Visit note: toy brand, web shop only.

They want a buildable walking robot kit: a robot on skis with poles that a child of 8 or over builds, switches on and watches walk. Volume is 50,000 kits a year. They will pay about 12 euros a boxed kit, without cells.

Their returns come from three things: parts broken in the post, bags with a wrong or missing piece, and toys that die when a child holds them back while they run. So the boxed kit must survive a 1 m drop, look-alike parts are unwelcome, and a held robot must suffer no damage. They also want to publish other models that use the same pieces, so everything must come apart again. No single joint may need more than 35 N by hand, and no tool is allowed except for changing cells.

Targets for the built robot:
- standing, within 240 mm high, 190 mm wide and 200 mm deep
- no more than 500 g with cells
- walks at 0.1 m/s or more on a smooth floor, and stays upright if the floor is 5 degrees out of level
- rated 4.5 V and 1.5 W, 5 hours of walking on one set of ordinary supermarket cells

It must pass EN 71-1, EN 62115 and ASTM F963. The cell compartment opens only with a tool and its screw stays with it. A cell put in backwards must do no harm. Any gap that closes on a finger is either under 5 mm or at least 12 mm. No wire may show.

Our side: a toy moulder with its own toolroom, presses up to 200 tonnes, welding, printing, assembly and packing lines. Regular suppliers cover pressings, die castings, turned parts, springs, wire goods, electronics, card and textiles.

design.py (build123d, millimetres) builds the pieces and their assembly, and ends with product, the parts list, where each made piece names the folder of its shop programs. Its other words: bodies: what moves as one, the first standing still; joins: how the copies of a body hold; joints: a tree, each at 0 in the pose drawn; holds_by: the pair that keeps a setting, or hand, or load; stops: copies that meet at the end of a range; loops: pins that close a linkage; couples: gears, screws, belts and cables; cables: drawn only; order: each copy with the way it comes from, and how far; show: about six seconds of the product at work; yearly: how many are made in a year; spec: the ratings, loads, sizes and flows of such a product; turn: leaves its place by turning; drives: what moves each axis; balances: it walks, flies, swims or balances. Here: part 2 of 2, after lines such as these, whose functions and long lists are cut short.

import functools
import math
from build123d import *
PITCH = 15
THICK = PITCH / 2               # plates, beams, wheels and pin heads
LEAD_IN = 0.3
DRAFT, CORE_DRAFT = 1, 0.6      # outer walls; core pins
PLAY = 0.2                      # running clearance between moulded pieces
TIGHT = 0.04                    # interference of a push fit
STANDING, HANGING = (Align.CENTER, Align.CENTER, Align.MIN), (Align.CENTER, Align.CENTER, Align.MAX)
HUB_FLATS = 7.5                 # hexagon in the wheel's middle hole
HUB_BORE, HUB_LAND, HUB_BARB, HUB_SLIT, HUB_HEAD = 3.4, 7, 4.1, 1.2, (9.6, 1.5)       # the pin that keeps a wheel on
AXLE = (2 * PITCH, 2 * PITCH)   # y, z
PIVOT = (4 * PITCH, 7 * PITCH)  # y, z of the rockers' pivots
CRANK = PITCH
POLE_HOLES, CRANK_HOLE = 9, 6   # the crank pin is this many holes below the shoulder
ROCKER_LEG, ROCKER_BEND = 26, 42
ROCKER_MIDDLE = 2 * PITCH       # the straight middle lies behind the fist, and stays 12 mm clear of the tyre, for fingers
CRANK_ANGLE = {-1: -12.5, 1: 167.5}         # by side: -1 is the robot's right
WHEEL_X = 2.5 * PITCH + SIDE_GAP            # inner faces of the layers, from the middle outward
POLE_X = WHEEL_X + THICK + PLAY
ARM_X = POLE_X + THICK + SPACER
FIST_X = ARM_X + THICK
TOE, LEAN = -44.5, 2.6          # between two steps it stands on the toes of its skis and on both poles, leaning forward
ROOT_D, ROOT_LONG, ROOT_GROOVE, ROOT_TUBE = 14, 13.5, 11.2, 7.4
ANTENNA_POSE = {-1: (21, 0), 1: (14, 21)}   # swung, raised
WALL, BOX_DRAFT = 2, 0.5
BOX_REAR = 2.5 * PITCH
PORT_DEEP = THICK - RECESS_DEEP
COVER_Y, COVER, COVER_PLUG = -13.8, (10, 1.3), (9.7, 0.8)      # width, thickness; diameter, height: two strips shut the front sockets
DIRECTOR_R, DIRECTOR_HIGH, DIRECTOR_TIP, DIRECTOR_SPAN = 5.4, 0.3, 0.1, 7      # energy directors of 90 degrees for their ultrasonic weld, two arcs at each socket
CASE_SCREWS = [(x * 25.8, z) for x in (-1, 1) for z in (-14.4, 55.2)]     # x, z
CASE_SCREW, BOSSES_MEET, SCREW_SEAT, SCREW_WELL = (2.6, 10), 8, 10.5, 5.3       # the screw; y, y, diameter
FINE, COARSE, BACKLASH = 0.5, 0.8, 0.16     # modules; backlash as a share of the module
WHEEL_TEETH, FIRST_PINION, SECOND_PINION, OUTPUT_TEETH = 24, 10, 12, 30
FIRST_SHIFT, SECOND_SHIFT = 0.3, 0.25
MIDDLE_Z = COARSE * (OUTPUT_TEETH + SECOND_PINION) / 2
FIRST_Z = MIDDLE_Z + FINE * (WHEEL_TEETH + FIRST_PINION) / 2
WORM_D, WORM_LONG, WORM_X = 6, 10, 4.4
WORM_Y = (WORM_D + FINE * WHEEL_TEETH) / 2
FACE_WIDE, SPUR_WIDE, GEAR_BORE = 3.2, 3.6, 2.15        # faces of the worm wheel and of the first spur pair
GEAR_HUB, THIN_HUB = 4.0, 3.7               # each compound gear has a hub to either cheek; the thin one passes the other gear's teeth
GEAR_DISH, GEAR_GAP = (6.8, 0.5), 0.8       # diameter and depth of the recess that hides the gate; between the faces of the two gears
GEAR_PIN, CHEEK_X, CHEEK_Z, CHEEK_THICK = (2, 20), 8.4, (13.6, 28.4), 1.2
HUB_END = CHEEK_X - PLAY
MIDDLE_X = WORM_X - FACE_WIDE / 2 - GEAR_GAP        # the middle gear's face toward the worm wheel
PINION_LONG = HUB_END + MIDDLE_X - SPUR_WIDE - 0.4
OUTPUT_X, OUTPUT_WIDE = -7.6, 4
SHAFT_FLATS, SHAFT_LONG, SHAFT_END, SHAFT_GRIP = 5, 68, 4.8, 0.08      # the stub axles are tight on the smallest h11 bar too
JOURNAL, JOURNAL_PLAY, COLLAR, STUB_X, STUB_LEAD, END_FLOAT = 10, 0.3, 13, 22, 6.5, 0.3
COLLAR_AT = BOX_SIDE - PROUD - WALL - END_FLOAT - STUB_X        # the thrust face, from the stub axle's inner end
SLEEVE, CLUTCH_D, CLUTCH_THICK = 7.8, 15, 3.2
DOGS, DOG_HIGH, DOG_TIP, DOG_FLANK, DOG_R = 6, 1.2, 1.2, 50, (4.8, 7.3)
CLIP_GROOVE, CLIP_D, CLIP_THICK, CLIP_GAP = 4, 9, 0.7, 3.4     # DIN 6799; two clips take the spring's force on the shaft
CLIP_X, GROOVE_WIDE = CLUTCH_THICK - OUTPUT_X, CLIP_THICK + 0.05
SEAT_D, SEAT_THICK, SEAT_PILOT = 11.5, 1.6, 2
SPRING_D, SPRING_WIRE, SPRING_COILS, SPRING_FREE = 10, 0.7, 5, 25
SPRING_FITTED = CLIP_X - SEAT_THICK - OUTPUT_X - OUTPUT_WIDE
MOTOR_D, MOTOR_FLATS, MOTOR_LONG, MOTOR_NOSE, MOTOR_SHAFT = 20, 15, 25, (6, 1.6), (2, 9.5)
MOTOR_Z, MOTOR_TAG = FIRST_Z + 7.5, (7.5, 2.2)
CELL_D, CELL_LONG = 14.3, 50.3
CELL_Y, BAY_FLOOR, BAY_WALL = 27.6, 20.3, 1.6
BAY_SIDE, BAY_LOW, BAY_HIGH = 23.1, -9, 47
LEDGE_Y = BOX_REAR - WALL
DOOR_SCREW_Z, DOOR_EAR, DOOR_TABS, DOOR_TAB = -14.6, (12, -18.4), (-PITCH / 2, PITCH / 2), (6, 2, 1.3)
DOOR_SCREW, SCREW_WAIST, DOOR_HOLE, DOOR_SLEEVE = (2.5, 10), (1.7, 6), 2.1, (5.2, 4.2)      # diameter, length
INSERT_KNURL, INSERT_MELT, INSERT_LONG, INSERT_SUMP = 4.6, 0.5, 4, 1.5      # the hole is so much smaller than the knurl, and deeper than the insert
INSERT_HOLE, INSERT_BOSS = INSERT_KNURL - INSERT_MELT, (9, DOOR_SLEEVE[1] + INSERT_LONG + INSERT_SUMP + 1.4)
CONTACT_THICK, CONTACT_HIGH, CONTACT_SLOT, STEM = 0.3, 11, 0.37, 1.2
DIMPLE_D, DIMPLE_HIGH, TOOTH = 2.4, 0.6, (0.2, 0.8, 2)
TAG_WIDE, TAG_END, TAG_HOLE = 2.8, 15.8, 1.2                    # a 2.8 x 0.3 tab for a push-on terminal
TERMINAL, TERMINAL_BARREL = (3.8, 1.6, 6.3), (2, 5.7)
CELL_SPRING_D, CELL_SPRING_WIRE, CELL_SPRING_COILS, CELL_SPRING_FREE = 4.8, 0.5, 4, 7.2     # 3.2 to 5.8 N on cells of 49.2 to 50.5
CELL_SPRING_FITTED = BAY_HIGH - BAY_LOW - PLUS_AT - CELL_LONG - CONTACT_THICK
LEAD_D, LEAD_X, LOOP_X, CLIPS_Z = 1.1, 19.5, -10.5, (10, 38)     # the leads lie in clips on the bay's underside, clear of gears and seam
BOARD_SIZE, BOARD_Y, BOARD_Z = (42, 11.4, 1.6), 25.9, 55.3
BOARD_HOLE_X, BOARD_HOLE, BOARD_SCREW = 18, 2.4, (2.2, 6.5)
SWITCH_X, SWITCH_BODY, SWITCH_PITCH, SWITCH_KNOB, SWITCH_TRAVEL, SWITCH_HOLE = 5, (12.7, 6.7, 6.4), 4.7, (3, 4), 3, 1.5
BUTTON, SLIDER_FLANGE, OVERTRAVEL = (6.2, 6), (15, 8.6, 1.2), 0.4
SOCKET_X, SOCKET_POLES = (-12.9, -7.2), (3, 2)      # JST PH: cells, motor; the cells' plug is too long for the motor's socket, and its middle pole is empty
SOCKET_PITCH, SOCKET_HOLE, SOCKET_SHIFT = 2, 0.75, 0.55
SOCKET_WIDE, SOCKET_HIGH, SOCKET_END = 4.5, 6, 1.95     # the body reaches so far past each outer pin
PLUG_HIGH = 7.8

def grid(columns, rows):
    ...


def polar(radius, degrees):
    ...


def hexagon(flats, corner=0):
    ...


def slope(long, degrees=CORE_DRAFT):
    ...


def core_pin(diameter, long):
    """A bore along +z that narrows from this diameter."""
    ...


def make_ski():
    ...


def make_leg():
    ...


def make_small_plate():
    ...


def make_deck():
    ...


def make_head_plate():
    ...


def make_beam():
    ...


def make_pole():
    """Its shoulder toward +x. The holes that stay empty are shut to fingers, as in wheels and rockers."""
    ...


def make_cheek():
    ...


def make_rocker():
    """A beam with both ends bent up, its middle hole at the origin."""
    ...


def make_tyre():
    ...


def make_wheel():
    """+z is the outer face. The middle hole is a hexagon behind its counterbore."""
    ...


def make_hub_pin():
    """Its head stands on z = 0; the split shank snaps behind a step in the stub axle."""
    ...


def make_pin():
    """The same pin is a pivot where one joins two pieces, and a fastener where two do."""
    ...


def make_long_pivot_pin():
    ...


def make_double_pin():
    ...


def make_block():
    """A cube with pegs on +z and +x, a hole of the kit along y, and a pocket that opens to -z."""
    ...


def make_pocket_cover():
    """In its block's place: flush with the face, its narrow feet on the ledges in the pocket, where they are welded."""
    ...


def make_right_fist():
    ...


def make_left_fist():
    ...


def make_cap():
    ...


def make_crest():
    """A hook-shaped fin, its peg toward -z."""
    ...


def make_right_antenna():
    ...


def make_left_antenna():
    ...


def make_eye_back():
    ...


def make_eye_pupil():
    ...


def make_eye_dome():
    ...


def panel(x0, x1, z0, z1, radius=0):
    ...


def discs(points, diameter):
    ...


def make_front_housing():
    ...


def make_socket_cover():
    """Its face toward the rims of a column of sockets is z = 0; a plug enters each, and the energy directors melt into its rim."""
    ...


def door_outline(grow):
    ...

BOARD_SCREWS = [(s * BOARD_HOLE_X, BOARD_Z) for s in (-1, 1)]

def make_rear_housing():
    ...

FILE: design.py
def make_battery_door():
    """In x and z of the module, its inner face on z = 0."""
    top = BAY_HIGH + BAY_WALL
    with BuildPart() as door:
        with BuildSketch():
            add(door_outline(-0.3))
            with Locations((0, DOOR_SCREW_Z)):
                Circle(DOOR_HOLE / 2, mode=Mode.SUBTRACT)
        extrude(amount=WALL)
        with BuildSketch():     # the sleeve bears on the insert
            with Locations((0, DOOR_SCREW_Z)):
                Circle(DOOR_SLEEVE[0] / 2)
                Circle(DOOR_SCREW[0] / 2 + PLAY, mode=Mode.SUBTRACT)
        extrude(amount=-DOOR_SLEEVE[1], taper=CORE_DRAFT)
        with BuildSketch():
            for x in DOOR_TABS:
                add(panel(x - DOOR_TAB[0] / 2, x + DOOR_TAB[0] / 2, BAY_HIGH - 2, top + DOOR_TAB[1]))
        extrude(amount=-DOOR_TAB[2])
        with BuildSketch():     # ribs that keep the cells down
            for z in (BAY_LOW + 12, BAY_HIGH - 12):
                add(panel(-1.3 * PITCH, 1.3 * PITCH, z - 0.6, z + 0.6))
        extrude(amount=-0.55)
    return door.part


# ---------------------------------------------------------------- gears: z is the robot's x
def teeth(module, count, shift=0, phase=0):
    """An involute gear of 20 degrees, with a tooth at this angle."""
    pressure = math.radians(20)
    pitch = module * count / 2
    base, tip, root = pitch * math.cos(pressure), pitch + module * (0.95 + shift), pitch - module * (1.25 - shift)
    thick = module * (math.pi / 2 + 2 * shift * math.tan(pressure) - BACKLASH)

    def half(radius):
        roll = math.acos(min(base / radius, 1))
        return math.degrees(thick / (2 * pitch) + math.tan(pressure) - pressure - math.tan(roll) + roll)

    radii = [root + (tip - root) * k / 5 for k in range(6)]
    with BuildSketch() as gear:
        with BuildLine():
            for k in range(count):
                at, step = phase + k * 360 / count, 360 / count
                Spline(*[polar(r, at - half(r)) for r in radii])
                ThreePointArc(polar(tip, at - half(tip)), polar(tip, at), polar(tip, at + half(tip)))
                Spline(*[polar(r, at + half(r)) for r in radii[::-1]])
                ThreePointArc(polar(root, at + half(root)), polar(root, at + step / 2), polar(root, at + step - half(root)))
        make_face()
    return gear.sketch


def compound_gear(wheel, wide, pinion, long, at, thin):
    """The face between wheel and pinion is z = 0, and lies at this x of the module. The thin hub points this way (1 or -1), the gate's recess the other."""
    root, face = (wide, -long) if thin > 0 else (-long, wide)
    end = thin * HUB_END - at
    with BuildPart() as gear:
        extrude(wheel, wide, dir=(0, 0, 1))
        extrude(pinion, long, dir=(0, 0, -1))
        with Locations((0, 0, face)):
            Cylinder(GEAR_DISH[0] / 2, 2 * GEAR_DISH[1], mode=Mode.SUBTRACT)
        with BuildSketch(Plane((0, 0, 0), z_dir=(0, 0, -thin))):
            Circle(GEAR_HUB / 2)
        extrude(amount=HUB_END + thin * at, taper=DRAFT)
        with BuildSketch(Plane((0, 0, root), z_dir=(0, 0, thin))):
            Circle(THIN_HUB / 2)
        extrude(amount=abs(end - root), taper=DRAFT)
        Cylinder(GEAR_BORE / 2, 2 * GEAR_PIN[1], mode=Mode.SUBTRACT)
        with Locations(Plane((0, 0, end), z_dir=(0, 0, -thin))):        # the thin hub is only a spacer, and its bore has draft
            add(core_pin(GEAR_BORE + 2 * slope(abs(end - root)), abs(end - root)), mode=Mode.SUBTRACT)
    return gear.part


def make_worm_wheel():
    """Its pinion stops short of the middle gear's by the gap."""
    wheel, pinion = teeth(FINE, WHEEL_TEETH), teeth(FINE, FIRST_PINION, FIRST_SHIFT)
    return compound_gear(wheel, FACE_WIDE, pinion, SPUR_WIDE, WORM_X - FACE_WIDE / 2, -1)


def make_middle_gear():
    wheel, pinion = teeth(FINE, WHEEL_TEETH, -FIRST_SHIFT), teeth(COARSE, SECOND_PINION, SECOND_SHIFT, 180 / SECOND_PINION)
    return compound_gear(wheel, SPUR_WIDE, pinion, PINION_LONG, MIDDLE_X - SPUR_WIDE, 1)


def dogs(high, inner, outer):
    """The clutch's sloping dogs, hanging from z = 0."""
    run = math.tan(math.radians(DOG_FLANK))
    root = DOG_TIP / 2 + DOG_HIGH * run
    with BuildPart() as dog:
        with BuildSketch(Plane.YZ.offset(inner)):
            Polygon((-root, 0), (high * run - root, -high), (root - high * run, -high), (root, 0), align=None)
        extrude(amount=outer - inner)
    return [dog.part.rotate(Axis.Z, k * 360 / DOGS) for k in range(DOGS)]


def make_output_gear():
    wheel, clutch = teeth(COARSE, OUTPUT_TEETH, -SECOND_SHIFT, 180 / OUTPUT_TEETH), dogs(DOG_HIGH, *DOG_R)
    with BuildPart() as gear:
        extrude(wheel, OUTPUT_WIDE, dir=(0, 0, 1))
        add(clutch)
        with BuildSketch(Plane.XY.offset(OUTPUT_WIDE / 2)):
            Circle(COARSE * OUTPUT_TEETH / 2 - 3.2)
            Circle(SPRING_D / 2 + 0.6, mode=Mode.SUBTRACT)
        extrude(amount=OUTPUT_WIDE, mode=Mode.SUBTRACT)
        Cylinder((SLEEVE + PLAY) / 2, 4 * OUTPUT_WIDE, mode=Mode.SUBTRACT)
    return gear.part


def make_clutch_hub():
    """Its notched face is z = 0."""
    notches = dogs(DOG_HIGH + 0.1, DOG_R[0] - 0.3, CLUTCH_D / 2 + 1)
    with BuildPart() as hub:
        Cylinder(CLUTCH_D / 2, CLUTCH_THICK, align=HANGING)
        add(notches, mode=Mode.SUBTRACT)
        Cylinder(SLEEVE / 2, OUTPUT_WIDE + DOG_HIGH + 0.8, align=STANDING)
        chamfer(hub.faces().sort_by(Axis.Z)[-1].edges(), LEAD_IN)
        extrude(hexagon(SHAFT_FLATS - TIGHT), STUB_X, both=True, mode=Mode.SUBTRACT)
    return hub.part


def make_stub_axle():
    """Its inner end is z = 0."""
    r, collar, shoulder = JOURNAL / 2, COLLAR_AT, WHEEL_X - STUB_X
    with BuildPart() as stub:
        with BuildSketch(Plane.XZ):
            Polygon((0, 0), (r, 0), (r + 0.2, collar - 1.6), (COLLAR / 2, collar - 1.6), (COLLAR / 2, collar), (r, collar), (r, shoulder), (0, shoulder), align=None)
        revolve(axis=Axis.Z)
        extrude(hexagon(HUB_FLATS + TIGHT).moved(Pos(0, 0, shoulder)), PORT_DEEP, taper=CORE_DRAFT)
        chamfer(stub.faces().sort_by(Axis.Z)[-1].edges(), LEAD_IN)
        seat, tip = SHAFT_LONG / 2 - STUB_X, shoulder + PORT_DEEP
        extrude(hexagon(SHAFT_FLATS - SHAFT_GRIP), seat, mode=Mode.SUBTRACT)
        extrude(hexagon(SHAFT_FLATS + PLAY), STUB_LEAD, taper=CORE_DRAFT, mode=Mode.SUBTRACT)
        with Locations((0, 0, seat)):
            add(core_pin(SHAFT_END - PLAY, tip - HUB_LAND - seat), mode=Mode.SUBTRACT)
        Cylinder(HUB_BORE / 2, tip, align=STANDING, mode=Mode.SUBTRACT)
    return stub.part


def make_shaft():
    end, r = SHAFT_LONG / 2, SHAFT_END / 2
    with BuildPart() as shaft:
        extrude(hexagon(SHAFT_FLATS), end, both=True)
        with BuildSketch(Plane.XZ):
            for s in (-1, 1):
                Polygon((r, s * end), (r + 1, s * end), (r + 1, s * (end - 1)), align=None)
                add(panel(CLIP_GROOVE / 2, SHAFT_FLATS, *sorted((s * CLIP_X, s * (CLIP_X + GROOVE_WIDE)))))
        revolve(axis=Axis.Z, mode=Mode.SUBTRACT)
    return shaft.part


def make_spring_seat():
    """The spring bears on z = 0, round the pilot, and holds the seat against its clip."""
    with BuildPart() as seat:
        Cylinder(SEAT_D / 2, SEAT_THICK, align=HANGING)
        Cylinder(SLEEVE / 2, SEAT_PILOT, align=STANDING)
        chamfer(seat.faces().sort_by(Axis.Z)[-1].edges(), LEAD_IN)
        extrude(hexagon(SHAFT_FLATS + PLAY), 2 * SEAT_PILOT, both=True, mode=Mode.SUBTRACT)
    return seat.part


def coil(diameter, wire, long):
    with BuildPart() as spring:
        Cylinder(diameter / 2, long, align=STANDING)
        Cylinder(diameter / 2 - wire, long, align=STANDING, mode=Mode.SUBTRACT)
    return spring.part


def make_clutch_spring():
    return coil(SPRING_D, SPRING_WIRE, SPRING_FITTED)


def make_worm():
    """One start, right-handed; a groove lies on +x at z = 0, where the wheel meshes."""
    lead = math.pi * FINE
    root, over = WORM_D / 2 - 1.25 * FINE, WORM_D / 2 + FINE + 0.1
    gap = [(r, lead / 4 + 0.02 + slope(r - WORM_D / 2, 20)) for r in (root, over)]
    with BuildPart() as turn:
        with BuildLine():
            path = Helix(lead, lead, WORM_D / 2)
        with BuildSketch(Plane.XZ):
            Polygon(*[(r, -z) for r, z in gap], *gap[::-1], align=None)
        sweep(path=path, is_frenet=True)
    with BuildPart() as worm:
        Cylinder(WORM_D / 2 + FINE, WORM_LONG - 2, rotation=(0, 0, 45))
        for k in range(-4, 4):
            add(turn.part.moved(Pos(0, 0, k * lead)), mode=Mode.SUBTRACT)
        Cylinder(root - 0.1, WORM_LONG + 1)
        Cylinder((MOTOR_SHAFT[0] - TIGHT) / 2, 2 * WORM_LONG, mode=Mode.SUBTRACT)
    return worm.part


# ---------------------------------------------------------------- contacts: the underside lies against the bay's end wall
def contact_outline(cells, tag):
    """The blank's corners, with their radii: a tooth on each side bites into the holders, a tab points to +y."""
    x, y, (bite, long, at) = (cells * PITCH - STEM + TIGHT) / 2, CONTACT_HIGH / 2, TOOTH
    half = [(x, -y, 0.5), (x, at, 0), (x + bite, at, 0), (x, at + long, 0), (x, y, 0.5)]
    if tag:
        half += [(TAG_WIDE / 2, y, 0.3), (TAG_WIDE / 2, TAG_END, 1)]
    return half + [(-u, v, r) for u, v, r in half[::-1]]


def contact(cells, tag=False):
    """A dimple at each cell meets its plus pole, or centres the spring for its minus pole."""
    corners = contact_outline(cells, tag)
    with BuildPart() as strip:
        with BuildSketch() as blank:
            Polygon(*[(u, v) for u, v, _ in corners], align=None)
            for u, v, r in corners:
                if r:
                    fillet(blank.vertices().sort_by_distance((u, v, 0))[0], r)
            if tag:
                with Locations((0, TAG_END - TAG_WIDE / 2)):
                    Circle(TAG_HOLE / 2, mode=Mode.SUBTRACT)
        extrude(amount=CONTACT_THICK)
        for z, mode in ((CONTACT_THICK, Mode.ADD), (0, Mode.SUBTRACT)):
            with Locations(*[(x, 0, z) for x, _ in grid(cells, 1)]):
                Cone(DIMPLE_D / 2 + DIMPLE_HIGH, DIMPLE_D / 2, DIMPLE_HIGH, align=STANDING, mode=mode)
    return strip.part


def make_bridge_contact():
    return contact(2)


def make_end_contact():
    return contact(1, True)


def make_cell_spring():
    return coil(CELL_SPRING_D, CELL_SPRING_WIRE, CELL_SPRING_FITTED)


# ---------------------------------------------------------------- switch board: z = 0 is its underside, the switch is on top
SWITCH_PINS = [(SWITCH_X + k * SWITCH_PITCH, 0) for k in (-1, 0, 1)]
SOCKET_SPAN = [(poles - 1) * SOCKET_PITCH for poles in SOCKET_POLES]        # between the outer pins
SOCKET_PINS = [(x, span / 2 - k * SOCKET_PITCH) for x, poles, span in zip(SOCKET_X, SOCKET_POLES, SOCKET_SPAN) for k in range(poles)]


def make_board():
    with BuildPart() as board:
        with BuildSketch():
            RectangleRounded(*BOARD_SIZE[:2], 1)
            for points, diameter in (([(x, 0) for x, _ in BOARD_SCREWS], BOARD_HOLE), (SWITCH_PINS, SWITCH_HOLE), (SOCKET_PINS, SOCKET_HOLE)):
                add(discs(points, diameter), mode=Mode.SUBTRACT)
        extrude(amount=BOARD_SIZE[2])
    return board.part


def make_switch():
    with BuildPart() as case:
        Box(*SWITCH_BODY, align=STANDING)
        with Locations((0, 0, SWITCH_BODY[2])):
            Box(SWITCH_KNOB[0] + SWITCH_TRAVEL, SWITCH_KNOB[0] + 0.1, 2, align=HANGING, mode=Mode.SUBTRACT)
        with GridLocations(SWITCH_PITCH, 0, 3, 1):
            Cylinder(SWITCH_HOLE / 2 - 0.1, BOARD_SIZE[2] + 1.2, align=HANGING)
    return case.part


def make_switch_knob():
    """z = 0 is the top of the switch's case."""
    with BuildPart() as knob:
        with Locations((0, 0, -2)):
            Box(SWITCH_KNOB[0], SWITCH_KNOB[0], SWITCH_KNOB[1] + 2, align=STANDING)
    return knob.part


def make_slider():
    with BuildPart() as slider:
        with BuildSketch():
            RectangleRounded(*SLIDER_FLANGE[:2], 1)
        extrude(amount=SLIDER_FLANGE[2])
        with BuildSketch():
            RectangleRounded(BUTTON[0], BUTTON[0], 0.6)
        extrude(amount=BUTTON[1], taper=BOX_DRAFT)
        fillet(slider.faces().sort_by(Axis.Z)[-1].edges(), 0.4)
        Box(SWITCH_KNOB[0] - TIGHT, SWITCH_KNOB[0] - TIGHT, SWITCH_KNOB[1] + PLAY, align=STANDING, mode=Mode.SUBTRACT)
    return slider.part


def ph_socket(n):
    """n is 0 for the cells and 1 for the motor."""
    long = SOCKET_SPAN[n] + 2 * SOCKET_END
    with BuildPart() as header:
        with Locations((SOCKET_SHIFT, 0)):
            Box(SOCKET_WIDE, long, SOCKET_HIGH, align=STANDING)
            with Locations((0, 0, 1.5)):
                Box(SOCKET_WIDE - 1, long - 1, SOCKET_HIGH, align=STANDING, mode=Mode.SUBTRACT)
            with Locations((SOCKET_WIDE / 2, 0, 1.5)):      # keyway
                Box(2, 1.2, SOCKET_HIGH, align=STANDING, mode=Mode.SUBTRACT)
        with GridLocations(0, SOCKET_PITCH, 1, SOCKET_POLES[n]):
            Cylinder(SOCKET_HOLE / 2 - 0.05, BOARD_SIZE[2] + 1.2, align=HANGING)
    return header.part


def ph_plug(n):
    long = SOCKET_SPAN[n] + 2 * SOCKET_END
    with BuildPart() as plug:
        with Locations((SOCKET_SHIFT, 0, 1.5)):
            Box(SOCKET_WIDE - 1 + TIGHT, long - 1 + TIGHT, PLUG_HIGH - 1.5, align=STANDING)
            with Locations((0.5, 0)):       # key
                Box(SOCKET_WIDE - 1, 1, PLUG_HIGH - 1.5, align=STANDING)
        with Locations((SOCKET_SHIFT, 0, SOCKET_HIGH)):
            Box(SOCKET_WIDE, long, PLUG_HIGH - SOCKET_HIGH, align=STANDING)
    return plug.part


def make_supply_socket():
    return ph_socket(0)


def make_supply_plug():
    return ph_plug(0)


def make_socket():
    return ph_socket(1)


def make_plug():
    return ph_plug(1)


# ---------------------------------------------------------------- bought parts
def make_motor():
    """The front face is z = 0, the shaft points to +z."""
    with BuildPart() as can:
        with BuildSketch():
            Circle(MOTOR_D / 2)
            Rectangle(MOTOR_D, MOTOR_FLATS, mode=Mode.INTERSECT)
        extrude(amount=-MOTOR_LONG)
        Cylinder(MOTOR_NOSE[0] / 2, MOTOR_NOSE[1], align=STANDING)
        with Locations((0, 0, -MOTOR_LONG)):
            Cylinder(5, 2, align=HANGING)
            with GridLocations(2 * MOTOR_TAG[0], 0, 2, 1):
                Box(0.4, 2, MOTOR_TAG[1], align=HANGING)
        with Locations((0, 0, -MOTOR_LONG)):
            Cylinder(MOTOR_SHAFT[0] / 2 + 0.02, 2 * MOTOR_LONG, align=STANDING, mode=Mode.SUBTRACT)
    return can.part


def make_motor_rotor():
    with BuildPart() as rotor:
        with Locations((0, 0, -MOTOR_LONG)):
            Cylinder(MOTOR_SHAFT[0] / 2, MOTOR_LONG + MOTOR_SHAFT[1], align=STANDING)
    return rotor.part


def make_cell():
    with BuildPart() as cell:
        Cylinder(CELL_D / 2, CELL_LONG - 1.2, align=STANDING)
        chamfer(cell.edges().filter_by(GeomType.CIRCLE), 0.4)
        Cylinder(2.55, CELL_LONG, align=STANDING)
    return cell.part


def make_gear_pin():
    with BuildPart() as dowel:
        Cylinder(GEAR_PIN[0] / 2, GEAR_PIN[1], align=STANDING)
        chamfer(dowel.edges().filter_by(GeomType.CIRCLE), 0.2)
    return dowel.part


def pan_screw(d, long, head, high, point):
    with BuildPart() as screw:
        with BuildSketch(Plane.XZ):
            with BuildLine():
                Polyline((0.3 * head, high), (0, high), (0, -long), point, (d / 2, point[1] + (d / 2 - point[0]) * (2 if point[0] < d / 4 else 1)), (d / 2, 0), (head / 2, 0), (head / 2, high / 2))
                TangentArc((head / 2, high / 2), (0.3 * head, high), tangent=(0, 1))
            make_face()
        revolve(axis=Axis.Z)
        with Locations(*[Location((0, 0, high), (0, 0, turn)) for turn in (0, 90)]):
            Box(head / 2, d / 5, high * 0.6, align=HANGING, mode=Mode.SUBTRACT)
    return screw.part


def make_case_screw():
    return pan_screw(*CASE_SCREW, 4.9, 2.15, (0.25, -CASE_SCREW[1]))


def make_board_screw():
    return pan_screw(*BOARD_SCREW, 4.2, 1.8, (0.2, -BOARD_SCREW[1]))


def make_door_screw():
    with BuildPart() as screw:
        add(pan_screw(*DOOR_SCREW, 5, 2.1, (0.95, -DOOR_SCREW[1])))
        with BuildSketch():
            Circle(DOOR_SCREW[0])
            Circle(SCREW_WAIST[0] / 2, mode=Mode.SUBTRACT)
        extrude(amount=-SCREW_WAIST[1], mode=Mode.SUBTRACT)
    return screw.part


def make_door_insert():
    # The knurl, which lies in the melted wall of the hole, is left off
    with BuildPart() as insert:
        Cylinder((INSERT_HOLE + TIGHT) / 2, INSERT_LONG, align=HANGING)
        Cylinder(DOOR_SCREW[0] / 2, INSERT_LONG, align=HANGING, mode=Mode.SUBTRACT)
    return insert.part


def make_terminal():
    """The tab's end is at z = 0, the crimp barrel points to -z."""
    with BuildPart() as terminal:
        with BuildSketch():
            RectangleRounded(*TERMINAL[:2], 0.5)
            Rectangle(TAG_WIDE + TIGHT, CONTACT_THICK - TIGHT, mode=Mode.SUBTRACT)
        extrude(amount=TERMINAL[2])
        Cylinder(TERMINAL_BARREL[0] / 2, TERMINAL_BARREL[1], align=HANGING)
    return terminal.part


def make_clip():
    with BuildPart() as clip:
        with BuildSketch():
            Circle(CLIP_D / 2)
            Circle(CLIP_GROOVE / 2, mode=Mode.SUBTRACT)
            Rectangle(CLIP_D, CLIP_GAP, align=(Align.MIN, Align.CENTER), mode=Mode.SUBTRACT)
        extrude(amount=CLIP_THICK)
    return clip.part


# ---------------------------------------------------------------- placing: y = 0 is the front of the legs, z = 0 the soles
X, Y, Z = Vector(1, 0, 0), Vector(0, 1, 0), Vector(0, 0, 1)
STANCE = Pos(0, TOE, 0) * Rot(LEAN, 0, 0) * Pos(0, -TOE, 0)
MODULE = Vector(0, *AXLE)
SIDES = (-1, 1)
P, T = PITCH, THICK


def put(at, z=Z, x=X, spin=0):
    """A piece's origin at this point of the grid, with its z and x along these ways."""
    return STANCE * Plane(at, x_dir=x, z_dir=z).location * Rot(0, 0, spin)


def inside(at, z=Z, x=X, spin=0):
    return put(MODULE + Vector(at), z, x, spin)


def point(at):
    return list(put(at).position)


def way(along):
    return list(Vector(along).normalized().rotate(Axis.X, LEAN))


class Linkage:
    """One side's crank, pole and rocker in the middle plane, from the crank's angle."""

    def __init__(self, side, turn=0):
        self.side, self.out = side, X * side
        self.arm = Vector(0, *polar(1, CRANK_ANGLE[side] + turn))
        self.crank, self.pivot = MODULE + self.arm * CRANK, Vector(0, *PIVOT)
        span, pole, (run, drop) = self.pivot - self.crank, CRANK_HOLE * PITCH, polar(ROCKER_LEG, ROCKER_BEND)
        opening = math.acos((pole**2 + span.length**2 - (ROCKER_MIDDLE + 2 * run) ** 2) / (2 * pole * span.length))
        self.up = span.normalized().rotate(Axis.X, math.degrees(opening))
        self.back = self.up.cross(X)
        self.shoulder = self.crank + self.up * pole
        self.chord = (self.pivot - self.shoulder).normalized()
        self.belly = (self.pivot + self.shoulder) / 2 - X.cross(self.chord) * drop

    def put(self, at, x, along, spin=0):
        return put(at + self.out * x, self.out, along, spin)

    def on_pole(self, down, back, x, along=None, spin=0):
        """So many holes down the pole from the shoulder, and back from it."""
        return self.put(self.shoulder + (self.back * back - self.up * down) * PITCH, x, along or self.up, spin)


RIGHT, LEFT = ARMS = [Linkage(side) for side in SIDES]
ANTENNA_AT = {s: Vector(s * P, 1.5 * P, 8 * P) for s in SIDES}      # blocks under the head plate
ANTENNA_AXIS = {s: X.rotate(Axis.Z, ANTENNA_POSE[s][0]) for s in SIDES}
EYES = [(s * P, -3 * P, 8 * P) for s in SIDES]
LAST_RATIO, MIDDLE_RATIO = OUTPUT_TEETH / SECOND_PINION, WHEEL_TEETH / FIRST_PINION
TURNED = CRANK_ANGLE[-1]
SWITCH_AT = Vector(SWITCH_X, BOARD_Y + BOARD_SIZE[2], BOARD_Z)
KNOB_AT = SWITCH_AT + Vector(-SWITCH_TRAVEL / 2, SWITCH_BODY[2], 0)     # switched off
MOTOR_AT = Vector(WORM_X, WORM_Y, MOTOR_Z)
MINUS_ENDS = [(P, BAY_LOW, 1), (0, BAY_HIGH, -1), (-P, BAY_LOW, 1)]     # x, z, and the way the cell points
TAB_ENDS = [Vector(s * P, CELL_Y - TAG_END, z + s * CONTACT_THICK / 2) for s, z in ((1, BAY_LOW), (-1, BAY_HIGH))]      # minus, plus


def antenna_place(s):
    return put(ANTENNA_AT[s] + ANTENNA_AXIS[s] * s * (P / 2 + ROOT_LONG), ANTENNA_AXIS[s], Z.cross(ANTENNA_AXIS[s]), ANTENNA_POSE[s][1])


if __name__ == "__main__":
    ski, leg, small_plate, short_beam, pole, cheek, rocker = make_ski(), make_leg(), make_small_plate(), make_beam(), make_pole(), make_cheek(), make_rocker()
    wheel, tyre, block, hex_pin, long_pin, double_pin = make_wheel(), make_tyre(), make_block(), make_pin(), make_long_pivot_pin(), make_double_pin()
    eye_back, pupil, dome, stub_axle, gear_pin, cell, bridge = make_eye_back(), make_eye_pupil(), make_eye_dome(), make_stub_axle(), make_gear_pin(), make_cell(), make_bridge_contact()
    case_screw, board_screw, clip, hub_pin = make_case_screw(), make_board_screw(), make_clip(), make_hub_pin()
    end_contact, cell_spring, terminal, cover, pocket_cover = make_end_contact(), make_cell_spring(), make_terminal(), make_socket_cover(), make_pocket_cover()
    assembly = Compound(children=[
        inside((0, 0, 0)) * make_rear_housing(),  # Rear housing-1
        inside((0, 0, 0)) * make_front_housing(),  # Front housing-1
        *[inside((s * P, COVER_Y + DIRECTOR_HIGH, 1.5 * P), -Y, Z) * cover for s in SIDES],  # Socket cover
        *[inside((x, SCREW_SEAT, z), Y) * case_screw for x, z in CASE_SCREWS],  # Case screw
        inside((0, LEDGE_Y, 0), Y, -X) * make_battery_door(),  # Battery door-1
        inside((0, BOX_REAR, DOOR_SCREW_Z), Y) * make_door_screw(),  # Door screw-1
        inside((0, LEDGE_Y - DOOR_SLEEVE[1], DOOR_SCREW_Z), Y) * make_door_insert(),  # Door insert-1
        inside((P, CELL_Y, BAY_LOW), Z, -X) * end_contact,  # End contact-1
        inside((P / 2, CELL_Y, BAY_HIGH), -Z, X) * bridge,  # Bridge contact-1
        inside((-P / 2, CELL_Y, BAY_LOW), Z, -X) * bridge,  # Bridge contact-2
        inside((-P, CELL_Y, BAY_HIGH), -Z, X) * end_contact,  # End contact-2
        *[inside(tab, Y) * terminal for tab in TAB_ENDS],  # Terminal
        *[inside((x, CELL_Y, z + up * CONTACT_THICK), Z * up) * cell_spring for x, z, up in MINUS_ENDS],  # Cell spring
        *[inside((x, CELL_Y, z + up * (CONTACT_THICK + CELL_SPRING_FITTED)), Z * up) * cell for x, z, up in MINUS_ENDS],  # Cell
        inside((0, BOARD_Y, BOARD_Z), Y) * make_board(),  # Switch board-1
        *[inside((x, BOARD_Y, z), -Y) * board_screw for x, z in BOARD_SCREWS],  # Board screw
        inside(SWITCH_AT, Y) * make_switch(),  # Switch-1
        inside(KNOB_AT, Y) * make_switch_knob(),  # Switch knob-1
        inside(KNOB_AT + Y * PLAY, Y) * make_slider(),  # Slider-1
        inside((SOCKET_X[0], BOARD_Y, BOARD_Z), -Y) * make_supply_socket(),  # Supply socket-1
        inside((SOCKET_X[0], BOARD_Y, BOARD_Z), -Y) * make_supply_plug(),  # Supply plug-1
        inside((SOCKET_X[1], BOARD_Y, BOARD_Z), -Y) * make_socket(),  # Socket-1
        inside((SOCKET_X[1], BOARD_Y, BOARD_Z), -Y) * make_plug(),  # Plug-1
        inside(MOTOR_AT, -Z) * make_motor(),  # Motor-1
        inside(MOTOR_AT, -Z) * make_motor_rotor(),  # Motor rotor-1
        inside((WORM_X, WORM_Y, FIRST_Z), Z, -Y, -TURNED * LAST_RATIO * MIDDLE_RATIO * WHEEL_TEETH) * make_worm(),  # Worm-1
        inside((WORM_X - FACE_WIDE / 2, 0, FIRST_Z), X, Y, TURNED * LAST_RATIO * MIDDLE_RATIO) * make_worm_wheel(),  # Worm wheel-1
        inside((MIDDLE_X - SPUR_WIDE, 0, MIDDLE_Z), X, Y, -TURNED * LAST_RATIO) * make_middle_gear(),  # Middle gear-1
        *[inside((-GEAR_PIN[1] / 2, 0, z), X, Y) * gear_pin for z in (FIRST_Z, MIDDLE_Z)],  # Gear pin
        inside((0, 0, 0), X, Y, TURNED) * make_shaft(),  # Shaft-1
        inside((OUTPUT_X, 0, 0), X, Y, TURNED) * make_clutch_hub(),  # Clutch hub-1
        inside((OUTPUT_X, 0, 0), X, Y, TURNED) * make_output_gear(),  # Output gear-1
        inside((OUTPUT_X + OUTPUT_WIDE, 0, 0), X, Y) * make_clutch_spring(),  # Clutch spring-1
        inside((CLIP_X - SEAT_THICK, 0, 0), -X, Y, -TURNED) * make_spring_seat(),  # Spring seat-1
        *[inside((s * CLIP_X, 0, 0), X * s, Y) * clip for s in SIDES],  # Clip
        *[a.put(MODULE, STUB_X, a.arm) * stub_axle for a in ARMS],  # Stub axle
        *[put((s * 1.5 * P, P, T / 2), spin=180) * ski for s in SIDES],  # Ski
        *[put((s * 1.5 * P, T / 2, 3 * P), -Y) * leg for s in SIDES],  # Leg plate
        put((0, -T / 2, 5 * P), -Y) * short_beam,  # Beam-1
        put((0, 3 * P, 7.5 * P + T / 2)) * short_beam,  # Beam-2
        put((0, P, 6.5 * P + T / 2)) * make_deck(),  # Deck-1
        put((0, 0, 8.5 * P + T / 2)) * make_head_plate(),  # Head plate-1
        put((0, -1.5 * T, 6.5 * P), -Y) * small_plate,  # Small plate-1
        put((0, -2 * P - T / 2, 8.5 * P), -Y) * small_plate,  # Small plate-2
        put((0, -P, 9 * P + T / 2)) * small_plate,  # Small plate-3
        *[a.on_pole(1, 0.5, ARM_X + T / 2) * small_plate for a in ARMS],  # Small plate
        *[put((s * (1.5 * P + T / 2), -1.5 * P, 9 * P), -X, Y) * cheek for s in SIDES],  # Cheek
        *[put((x * P, -P / 2, P), *pegs) * block for x, pegs in ((-2, (Y, -Z)), (-1, (-Z, Y)), (1, (Y, -Z)), (2, (-Z, Y)))],  # Red block

        *[put((x * P, -1.5 * P, 7 * P), Y, X * x if x else Z) * block for x in (-1, 0, 1)],  # Red block
        *[put((s * P, 0, 6 * P), Z, -Y) * block for s in SIDES],  # Red block
        *[put((s * 2 * P, *PIVOT), -Z, -Y) * block for s in SIDES],  # Red block
        *[put(ANTENNA_AT[s], Z, Z.cross(ANTENNA_AXIS[s])) * block for s in SIDES],  # Red block
        *[put((s * 2 * P, 3 * P, 7 * P), X * -s, Z) * block for s in SIDES],  # Black block
        *[put((s * P, -1.5 * P, 8 * P), Z, X * s) * block for s in SIDES],  # Black block
        *[put((s * 2 * P, 3 * P, 7 * P), X * -s, Z) * pocket_cover for s in SIDES],  # Pocket cover
        *[put((s * P, -1.5 * P, 8 * P), Z, X * s) * pocket_cover for s in SIDES],  # Pocket cover
        *[put((x * P, 0, z * P), -Y, spin=spin) * hex_pin for x, z, spin in ((-1, 3, 22), (-1, 4, 30), (1, 3, 15), (1, 4, 18))],  # Pin
        *[put((s * 2 * P, -T, 5 * P), -Y, spin=spin) * hex_pin for s, spin in ((-1, -8), (1, 15))],  # Pin
        *[put((s * 2 * P, P, 7 * P), spin=15) * hex_pin for s in SIDES],  # Pin
        *[put(Vector(eye) + Y * T, -Y, spin=spin) * hex_pin for eye, spin in zip(EYES, (0, 15))],  # Pin
        *[put((s * P, -P / 2, 8.5 * P), -Z, spin=15) * hex_pin for s in SIDES],  # Pin
        *[a.on_pole(k, 1, FIST_X + T, spin=20) * hex_pin for a in ARMS for k in (0, 1)],  # Pin
        *[a.on_pole(k, 0, POLE_X + T, spin=30) * hex_pin for a in ARMS for k in (0, CRANK_HOLE)],  # Pin
        *[put((s * 1.5 * P, *PIVOT), X * -s, Y) * long_pin for s in SIDES],  # Long pivot pin
        *[a.on_pole(k, 0, POLE_X + T, spin=30) * double_pin for a in ARMS for k in (1, 2)],  # Double pin
        *[a.put(MODULE, WHEEL_X + T / 2, a.arm) * wheel for a in ARMS],  # Wheel
        *[a.put(MODULE, WHEEL_X + T / 2, a.arm) * tyre for a in ARMS],  # Tyre
        *[a.put(MODULE, WHEEL_X + PORT_DEEP, a.arm) * hub_pin for a in ARMS],  # Hub pin
        *[a.put(a.belly, WHEEL_X + T / 2, a.chord * a.side) * rocker for a in ARMS],  # Rocker
        *[a.on_pole((POLE_HOLES - 1) / 2, 0, POLE_X + T / 2) * pole for a in ARMS],  # Pole
        RIGHT.on_pole(0, 1, FIST_X, -RIGHT.back) * make_right_fist(),  # Right fist-1
        LEFT.on_pole(0, 1, FIST_X, -LEFT.back) * make_left_fist(),  # Left fist-1
        put((0, -P, 9.5 * P)) * make_cap(),  # Cap-1
        put((0, 1.5 * P, 9 * P)) * make_crest(),  # Crest-1
        antenna_place(-1) * make_right_antenna(),  # Right antenna-1
        antenna_place(1) * make_left_antenna(),  # Left antenna-1
        *[put(eye, -Y) * eye_back for eye in EYES],  # Eye back
        *[put(eye, -Y) * pupil for eye in EYES],  # Eye pupil
        *[put(eye, -Y) * dome for eye in EYES],  # Eye dome
    ])

# ---------------------------------------------------------------- the product
TURQUOISE, RED, BLACK, GREY, WHITE = "#3fbfdc plastic", "#e2231f plastic", "#17171b plastic", "#c9c7c4 plastic", "white plastic"
ACETAL, BRASS = "acetal (POM)", "brass C260"
MOTOR_NAME = "130-size brushed DC motor 4.5 V 1.5 W, 8000 rpm under load, knurled shaft"
SWITCH_NAME = "slide switch SS-12D10, SPDT, 3 A, with detent"
EYE_NAME = "self-adhesive wiggle eye 11 mm"


def made(folder, material, finish):
    return {"folder": folder, "material": material, "finish": finish}


def copies(name, *numbers):
    return [f"{name}-{n}" for n in numbers]


def step(names, along=None, travel=12):
    names = [names] if isinstance(names, str) else names
    return {"put": names} if along is None else {"put": names, "from": way(along), "travel": travel}


def group(name, steps, along, travel):
    return [{"group": name, "steps": steps}, step("@" + name, along, travel)]


def pinned(pin_name, through, into):
    """The bead catches behind the first piece, the barbs behind the second."""
    return [[pin_name, through, "snap"], [pin_name, into, "snap"]]


def side_joins(n, hand):
    """The joins of one side: n is 1 on the robot's right and 2 on its left."""
    m, leg_plate, arm_plate = 2 * n - 1, f"Leg plate-{n}", f"Small plate-{n + 3}"
    mouth, collar, rear, holder = copies("Red block", m + 4, n + 7, n + 9, n + 11)
    return [
        *[[ankle, plate_name, "snap"] for ankle in copies("Red block", m, m + 1) for plate_name in (leg_plate, f"Ski-{n}")],
        *pinned(f"Pin-{m}", leg_plate, "Front housing-1"), *pinned(f"Pin-{m + 1}", leg_plate, "Front housing-1"),
        *pinned(f"Pin-{n + 4}", "Beam-1", leg_plate), *pinned(f"Pin-{n + 6}", "Deck-1", "Front housing-1"),
        [collar, "Deck-1", "snap"], [collar, "Small plate-1", "snap"], [mouth, "Small plate-1", "snap"], [mouth, f"Cheek-{n}", "snap"],
        [rear, "Rear housing-1", "snap"], [rear, f"Black block-{n}", "snap"], [f"Black block-{n}", "Beam-2", "snap"], *pinned(f"Long pivot pin-{n}", rear, f"Rocker-{n}"),
        [f"Black block-{n + 2}", f"Cheek-{n}", "snap"], [f"Black block-{n + 2}", "Head plate-1", "snap"],
        *pinned(f"Pin-{n + 8}", "Small plate-2", f"Black block-{n + 2}"), [f"Eye back-{n}", f"Pin-{n + 8}", "glue"],
        [f"Pin-{n + 10}", "Head plate-1", "snap"], [f"Pin-{n + 10}", "Small plate-3", "press"],      # its end grips, and its barbs catch as well
        [holder, "Head plate-1", "snap"], [f"{hand} antenna-1", holder, "snap"],
        [f"Stub axle-{n}", "Shaft-1", "press"], [f"Stub axle-{n}", f"Wheel-{n}", "press"], [f"Hub pin-{n}", f"Stub axle-{n}", "snap"],
        [f"Clip-{n}", "Shaft-1", "snap"], [f"Tyre-{n}", f"Wheel-{n}", "press"],     # the tyre is stretched into its groove and drawn free
        *[[double, plate_name, "snap"] for double in copies("Double pin", m, m + 1) for plate_name in (f"Pole-{n}", arm_plate)],
        *pinned(f"Pin-{m + 12}", f"{hand} fist-1", arm_plate), *pinned(f"Pin-{m + 13}", f"{hand} fist-1", arm_plate),
        # The pole turns on the necks of two pins
        *pinned(f"Pin-{m + 16}", f"Pole-{n}", f"Rocker-{n}"), *pinned(f"Pin-{m + 17}", f"Pole-{n}", f"Wheel-{n}"),
        # Ultrasonic weld: the cover is drawn standing on its energy directors, which the horn melts down
        [f"Socket cover-{n}", "Front housing-1", "weld"], [f"Terminal-{n}", f"End contact-{n}", "press"],
        *[[f"Pocket cover-{k}", f"Black block-{k}", "weld"] for k in (n, n + 2)],
    ]


def arm_copies(n, hand):
    m = 2 * n - 1
    return [f"Pole-{n}", f"Small plate-{n + 3}", f"{hand} fist-1", *copies("Double pin", m, m + 1), *copies("Pin", m + 12, m + 13)]


def arm_steps(n, hand, out):
    m = 2 * n - 1
    return [
        {"group": f"wheel {n}", "steps": [step(f"Wheel-{n}"), step(f"Tyre-{n}", out)]}, step(f"@wheel {n}", out), step(f"Hub pin-{n}", out),
        step(f"Rocker-{n}", out), step(f"Pole-{n}", out), step(copies("Pin", m + 16, m + 17), out, 18), step(copies("Double pin", m, m + 1), out),
        step(f"Small plate-{n + 3}", out), step(f"{hand} fist-1", out), step(copies("Pin", m + 12, m + 13), out, 18),
    ]


def lead(colour, *stations):
    return {"d": LEAD_D, "finish": colour + " plastic", "through": [["frame", point(MODULE + Vector(at)), way(along)] for at, along in stations]}


def hinge(name, on, moves, at, axis=X):
    return {"name": name, "type": "hinge", "on": on, "moves": moves, "at": point(at), "axis": way(axis)}


def plug_pole(n, up):
    return Vector(SOCKET_X[n] + SOCKET_SHIFT, BOARD_Y - PLUG_HIGH, BOARD_Z + up * SOCKET_SPAN[n] / 2)


AXLE_SPEED, SHOW_TURNS = 330, 4      # degrees a second
HANDS = [(1, "Right", RIGHT), (2, "Left", LEFT)]
LEAD_Y, MOTOR_TAG_Z = BAY_FLOOR - BAY_WALL - 0.75, MOTOR_Z + MOTOR_LONG + 1.4
DOOR_SWING = 12
CONTACTS = ["End contact-1", "Bridge contact-1", "Bridge contact-2", "End contact-2"]       # from minus to plus

product = {
    "name": "Skiing robot from a junior construction kit",
    "yearly": 50000,
    "pieces": {
        "Ski": made("ski", "ABS", TURQUOISE), "Leg plate": made("leg", "ABS", TURQUOISE), "Small plate": made("small_plate", "ABS", TURQUOISE),
        "Deck": made("deck", "ABS", TURQUOISE), "Head plate": made("head_plate", "ABS", TURQUOISE),
        "Cheek": made("cheek", "ABS", RED), "Rocker": made("rocker", "ABS", RED), "Beam": made("beam", "ABS", BLACK), "Pole": made("pole", "ABS", BLACK),
        "Red block": made("block", "ABS", RED), "Black block": made("block", "ABS", BLACK), "Pocket cover": made("pocket_cover", "ABS", BLACK),
        "Pin": made("pin", "PA6", BLACK), "Long pivot pin": made("long_pivot_pin", "PA6", RED),
        "Double pin": made("double_pin", "PA6", GREY),
        "Wheel": made("wheel", "ABS", GREY), "Tyre": made("tyre", "TPE", "#e8323c plastic"),
        "Right fist": made("right_fist", "ABS", "#e63a42 plastic"), "Left fist": made("left_fist", "ABS", "#e63a42 plastic"),
        "Cap": made("cap", "ABS", "#45413f plastic"), "Crest": made("crest", "ABS", RED),
        "Right antenna": made("right_antenna", "PP", "#d9182c plastic"), "Left antenna": made("left_antenna", "PP", "#d9182c plastic"),
        "Eye back": {"bought": EYE_NAME, "finish": WHITE, "material": "PS", "grams": 0.06},
        "Eye pupil": {"bought": EYE_NAME, "finish": "black plastic", "material": "PS", "grams": 0.02},
        "Eye dome": {"bought": EYE_NAME, "finish": "clear", "material": "PET", "grams": 0.05},
        "Front housing": made("front_housing", "ABS", GREY), "Rear housing": made("rear_housing", "ABS", GREY),
        "Battery door": made("battery_door", "ABS", GREY), "Socket cover": made("socket_cover", "ABS", GREY), "Slider": made("slider", "ABS", RED),
        "Worm": made("worm", ACETAL, WHITE), "Worm wheel": made("worm_wheel", "PA6", WHITE), "Middle gear": made("middle_gear", "PA6", WHITE),
        "Output gear": made("output_gear", ACETAL, WHITE), "Clutch hub": made("clutch_hub", "PA6", WHITE), "Stub axle": made("stub_axle", ACETAL, GREY),
        "Shaft": made("shaft", "free-cutting steel 11SMnPb30", "zinc steel"), "Clutch spring": made("clutch_spring", "spring steel", "steel"),
        "Spring seat": made("spring_seat", ACETAL, WHITE), "Hub pin": made("hub_pin", "PA6", GREY),
        "Bridge contact": made("bridge_contact", BRASS, "nickel"), "End contact": made("end_contact", BRASS, "nickel"),
        "Cell spring": made("cell_spring", "spring steel", "nickel"),
        "Switch board": made("board", "FR4", "green"),
        "Motor": {"bought": MOTOR_NAME, "finish": "zinc steel", "material": "steel", "grams": 16},
        "Motor rotor": {"bought": MOTOR_NAME, "finish": "steel", "material": "steel", "grams": 0.9},
        "Switch": {"bought": SWITCH_NAME, "finish": "black plastic", "material": "PA6", "grams": 1.1},
        "Switch knob": {"bought": SWITCH_NAME, "finish": "black plastic", "material": "PA6", "grams": 0.1},
        "Supply socket": {"bought": "JST B3B-PH-K socket, 3 poles, 2 A", "finish": WHITE, "material": "PA6", "grams": 0.17},
        "Supply plug": {"bought": "JST PHR-3 plug with crimp contacts in poles 1 and 3, 2 A", "finish": WHITE, "material": "PA6", "grams": 0.15},
        "Socket": {"bought": "JST B2B-PH-K socket, 2 poles, 2 A", "finish": WHITE, "material": "PA6", "grams": 0.12},
        "Plug": {"bought": "JST PHR-2 plug with crimp contacts, 2 A", "finish": WHITE, "material": "PA6", "grams": 0.12},
        "Cell": {"bought": "CELL AA"}, "Gear pin": {"bought": "ISO2338 2x20"},
        "Case screw": {"bought": "TAPPING 2.6x10"}, "Board screw": {"bought": "TAPPING 2.2x6.5"},
        "Door screw": {"bought": "captive pan head screw M2.5 x 10 with waisted shank, cross recess", "finish": "zinc steel", "material": "steel", "grams": 0.5,
                       "threads": [{"male": True, "d": DOOR_SCREW[0], "pitch": 0.45, "from": [0, 0, -SCREW_WAIST[1]], "to": [0, 0, -DOOR_SCREW[1]]}]},
        "Door insert": {"bought": f"heat-set brass insert M2.5 x {INSERT_LONG}, {INSERT_KNURL} over its knurl", "finish": "brass", "material": "brass", "grams": 0.3,
                        "threads": [{"male": False, "d": DOOR_SCREW[0], "pitch": 0.45, "from": [0, 0, 0], "to": [0, 0, -INSERT_LONG]}]},
        "Terminal": {"bought": "push-on crimp terminal for a 2.8 x 0.3 tab, 3 A", "finish": "nickel", "material": "brass", "grams": 0.2},
        "Clip": {"bought": "DIN6799 4"},
    },
    "bodies": {
        # A hand can turn the antennae and their blocks on their pegs, against friction; they count as part of the frame
        "frame": ["Rear housing-1"],
        # The output gear rides over the hub's dogs when a pole is held; it counts as part of the axle
        "axle": ["Shaft-1", "Clutch hub-1", "Output gear-1", "Clutch spring-1", "Spring seat-1", *copies("Pin", 18, 20),
                 *[f"{name}-{n}" for name in ("Clip", "Stub axle", "Wheel", "Tyre", "Hub pin") for n in (1, 2)]],
        "middle gear": ["Middle gear-1"], "worm wheel": ["Worm wheel-1"], "rotor": ["Motor rotor-1", "Worm-1"], "slider": ["Slider-1", "Switch knob-1"],
        **{f"{hand.lower()} rocker": [f"Rocker-{n}", f"Long pivot pin-{n}", f"Pin-{2 * n + 15}"] for n, hand, _ in HANDS},
        **{f"{hand.lower()} arm": arm_copies(n, hand) for n, hand, _ in HANDS},
    },
    "joins": [
        *side_joins(1, "Right"), *side_joins(2, "Left"),
        ["Red block-6", "Small plate-1", "snap"], ["Cap-1", "Small plate-3", "snap"], ["Crest-1", "Head plate-1", "snap"],
        ["Worm-1", "Motor rotor-1", "press"], ["Clutch hub-1", "Shaft-1", "press"],
        ["Door insert-1", "Rear housing-1", "press"],       # pressed in hot: 0.25 a side of the boss flows into its knurl
        ["Switch-1", "Switch board-1", "solder"], ["Slider-1", "Switch knob-1", "press"],
        ["Supply socket-1", "Switch board-1", "solder"], ["Supply plug-1", "Supply socket-1", "press"],
        ["Socket-1", "Switch board-1", "solder"], ["Plug-1", "Socket-1", "press"],
        *[[name, "Rear housing-1", "press"] for name in CONTACTS],
        *[[f"Cell spring-{n}", name, "solder"] for n, name in enumerate(CONTACTS[:3], 1)],
    ],
    "joints": [
        hinge("axle", "frame", "axle", MODULE),
        hinge("middle gear", "frame", "middle gear", MODULE + Z * MIDDLE_Z),
        hinge("worm wheel", "frame", "worm wheel", MODULE + Z * FIRST_Z),
        hinge("rotor", "frame", "rotor", MODULE + MOTOR_AT, Z),
        *[hinge(f"{hand.lower()} crank pin", "axle", f"{hand.lower()} arm", a.crank + a.out * (POLE_X + T / 2)) for _, hand, a in HANDS],
        *[hinge(f"{hand.lower()} rocker", "frame", f"{hand.lower()} rocker", a.pivot + a.out * 2 * P) for _, hand, a in HANDS],
        {"name": "switch", "type": "slide", "on": "frame", "moves": "slider", "at": point(MODULE + KNOB_AT), "axis": way(X), "range": [0, SWITCH_TRAVEL], "holds_by": ["Switch knob-1", "Switch-1"]},
    ],
    "stops": [{"joint": "switch", "at": end, "between": ["Switch knob-1", "Switch-1"]} for end in (0, SWITCH_TRAVEL)],
    "loops": [{"between": [f"{hand.lower()} arm", f"{hand.lower()} rocker"], "at": point(a.shoulder + a.out * (POLE_X + T / 2)), "axis": way(X)} for _, hand, a in HANDS],
    "couples": [
        {"follows": "middle gear", "drive": "axle", "ratio": -LAST_RATIO, "between": ["Middle gear-1", "Output gear-1"]},
        {"follows": "worm wheel", "drive": "middle gear", "ratio": -MIDDLE_RATIO, "between": ["Worm wheel-1", "Middle gear-1"]},
        {"follows": "rotor", "drive": "worm wheel", "ratio": -WHEEL_TEETH, "between": ["Worm-1", "Worm wheel-1"]},
    ],
    # The motor gives 1.3 mN m at its rating and 3.6 stalled on the cells, through 144 to 1 at 35 %; the peak is where the clutch slips.
    # Walking asks 0.025 N m on average and 0.06 at the worst crank angle.
    "drives": [{"joint": "axle", "by": ["Motor-1", "Motor rotor-1"], "rated": 0.065, "peak": 0.09, "speed": AXLE_SPEED, "brake": False}],
    "balances": True,
    # Supply: one rail of 4.5 V from three AA cells in series, 0.3 A walking, 0.5 A at the rating, 0.65 A where the clutch slips, 1.2 A at the start.
    # Cells to the three-pole socket J1 by the red (pole 1) and black (pole 3) leads; on the board, resettable fuse F1 (holds 0.5 A, trips at 1) and switch SW1 lie in the plus line.
    # Motor on the two-pole socket J2 by the yellow and blue leads, with C1 across it, poled so that the tyres roll forward.
    # The switch is the stop; there is no brake, encoder or sensor.
    # Both pairs are made up on the bench: red and black crimped to plug and terminals, yellow and blue crimped to their plug and soldered to the motor.
    # Each lead is 65 mm long or more, so that it is plugged in with the motor outside the shell; the slack lies in loops beside the motor.
    "cables": [
        lead("red", (TAB_ENDS[1] - Y * TERMINAL_BARREL[1], -Y), ((-15.5, 2, 42.5), -Z), ((-18.5, 10, 30), Y), ((-LEAD_X, LEAD_Y, CLIPS_Z[1]), Z),
             ((-19.5, 11.5, 46.5), (0, -0.8, 1)), ((-16.5, 8.5, 51.5), (1, 0, 0.6)), (plug_pole(0, -1) - Y * 4, Y), (plug_pole(0, -1), Y)),
        lead("black", (TAB_ENDS[0] - Y * TERMINAL_BARREL[1], -Y), ((17.5, 1.8, -11.8), (1, 0, -1.3)), ((19.5, 10, -16), Y), ((LEAD_X, LEAD_Y, -6), Z), *[((LEAD_X, LEAD_Y, z), Z) for z in CLIPS_Z],
             ((19.5, 18, 54), Z), ((13, 19.5, 60.4), -X), ((-14.5, 19.5, 60.4), -X), ((-20, 13.5, 59.5), -Y), ((-16.2, 9.8, 58.5), (1, 0, -0.3)), (plug_pole(0, 1) - Y * 4, Y), (plug_pole(0, 1), Y)),
        lead("yellow", ((WORM_X - MOTOR_TAG[0], WORM_Y, MOTOR_TAG_Z), -X), ((-8.2, 5, 53.5), -Z), ((-9.5, 4.5, 39), -Z), ((LOOP_X, 10.5, 31.5), Y), ((LOOP_X, LEAD_Y - LEAD_D, CLIPS_Z[1]), Z),
             ((-7.8, 9.5, 50.5), Z), (plug_pole(1, 1) - Y * 4, Y), (plug_pole(1, 1), Y)),
        lead("blue", ((WORM_X + MOTOR_TAG[0], WORM_Y + 1, MOTOR_TAG_Z), Y), ((7.5, 15, 58.8), -X), ((-4, 15, 58.8), -X), ((-10, 8.5, 57.5), (-0.3, -1, -0.5)), ((-11.5, 3.5, 50), -Z),
             ((-11.5, 3.2, 38), -Z), ((LOOP_X, 10.5, 30.2), Y), ((LOOP_X, LEAD_Y, CLIPS_Z[1]), Z), ((LOOP_X, 15, 45), (0, -1, 1.2)), ((-9.5, 11.5, 50), (0.4, -0.2, 1)), (plug_pole(1, -1) - Y * 2.5, Y), (plug_pole(1, -1), Y)),
    ],
    "order": [
        step("Rear housing-1"), step("Door insert-1", Y),
        *[s for n, (_, _, up) in enumerate(MINUS_ENDS, 1) for s in group(f"contact {n}", [step(CONTACTS[n - 1]), step(f"Cell spring-{n}", Z * up)], Y, 25)],
        step(CONTACTS[3], Y, 25), step("Slider-1", -Y, 45),
        *group("board", [step("Switch board-1"), step(["Switch-1", "Switch knob-1"], Y), step(["Supply socket-1", "Socket-1"], -Y)], -Y, 40),
        step(copies("Board screw", 1, 2), -Y, 35),
        step(copies("Terminal", 1, 2), -Y, 20),     # a fixture in the bay backs the contacts
        step(["Supply plug-1", "Plug-1"], -Y, 26),
        *group("motor", [step(["Motor-1", "Motor rotor-1"]), step("Worm-1", -Z)], -Y, 20),
        # The axle and the two compound gears are greased and laid in one by one, each turned into mesh; here they go in as one group
        *group("gear train", [
            step("Shaft-1"), step("Clutch hub-1", -X, 35), step("Clip-1", -Y), step("Output gear-1", X, 40), step("Clutch spring-1", X, 35),
            step("Spring seat-1", X, 20), step("Clip-2", -Y), step("Stub axle-1", -X, 15), step("Stub axle-2", X, 15),
            step("Middle gear-1", Z), step("Gear pin-2", X, 22), step("Worm wheel-1", Z), step("Gear pin-1", X, 22)], -Y, 15),
        *group("front half", [step("Front housing-1"), step(copies("Socket cover", 1, 2), Y, 25)], -Y, 12), step(copies("Case screw", 1, 2, 3, 4), Y, 48),
        step(copies("Cell", 1, 2, 3), Y, 20),       # each goes in aslant, minus end first against its spring
        {"put": ["Battery door-1"], "turn": {"at": point(MODULE + Vector(0, LEDGE_Y, BAY_HIGH + BAY_WALL)), "axis": way(X), "angle": DOOR_SWING},
         "path": [list(Vector(way((0, *polar(1, DOOR_SWING - 90)))) * 3), list(Vector(way(Y)) * 10)]},
        step("Door screw-1", Y),        # the first time, it forms its own way through the door's hole
        *[s for n in (1, 2) for s in group(f"leg {n}", [step(f"Leg plate-{n}"), step(f"Red block-{2 * n - 1}", -Y), step(f"Red block-{2 * n}", -Y), step(f"Ski-{n}", -Z)], -Y, 75)],
        step(copies("Pin", 1, 2, 3, 4), -Y, 18), step("Beam-1", -Y), step(copies("Pin", 5, 6), -Y, 18),
        # The pocket covers are welded into the black blocks before the kit is packed; here they go in with their blocks
        *[s for n, _, a in HANDS for s in group(f"shoulder {n}", [step(f"Red block-{n + 9}"), step(f"Black block-{n}", -Y), step(f"Pocket cover-{n}", a.out)], Z, 12)],
        step("Long pivot pin-1", X, 23), step("Long pivot pin-2", -X, 23), step("Beam-2", Z),
        *group("deck", [step("Deck-1"), step(copies("Red block", 8, 9), -Z)], Z, 26), step(copies("Pin", 7, 8), Z, 18),
        step("Small plate-1", -Y), *[step(name, -Y) for name in copies("Red block", 5, 6, 7)],
        *[s for n, _, a in HANDS for s in group(f"cheek {n}", [step(f"Cheek-{n}"), step(f"Black block-{n + 2}", -a.out), step(f"Pocket cover-{n + 2}", -Z)], a.out, 18)],
        *group("crown", [step("Head plate-1"), step(copies("Pin", 11, 12), -Z, 18), step("Small plate-3", Z), step(copies("Red block", 12, 13), -Z)], Z, 32),
        step("Small plate-2", -Y), step(copies("Pin", 9, 10), -Y, 18),
        *[step([f"Eye back-{n}", f"Eye pupil-{n}", f"Eye dome-{n}"], -Y) for n in (1, 2)],
        step("Cap-1", Z), step("Crest-1", Z), *[step(f"{hand} antenna-1", ANTENNA_AXIS[a.side] * a.side) for _, hand, a in HANDS],
        *[s for n, hand, a in HANDS for s in arm_steps(n, hand, a.out)],
    ],
    "show": [
        {"move": {"switch": SWITCH_TRAVEL}, "seconds": 0.5},
        {"move": {"axle": SHOW_TURNS * 360}, "seconds": SHOW_TURNS * 360 / AXLE_SPEED, "steady": True},
        {"move": {"switch": 0}, "seconds": 0.5},
    ],
    "spec": {"grams": 380, "volts": 4.5, "watts": 1.5, "run_hours": 5},
}
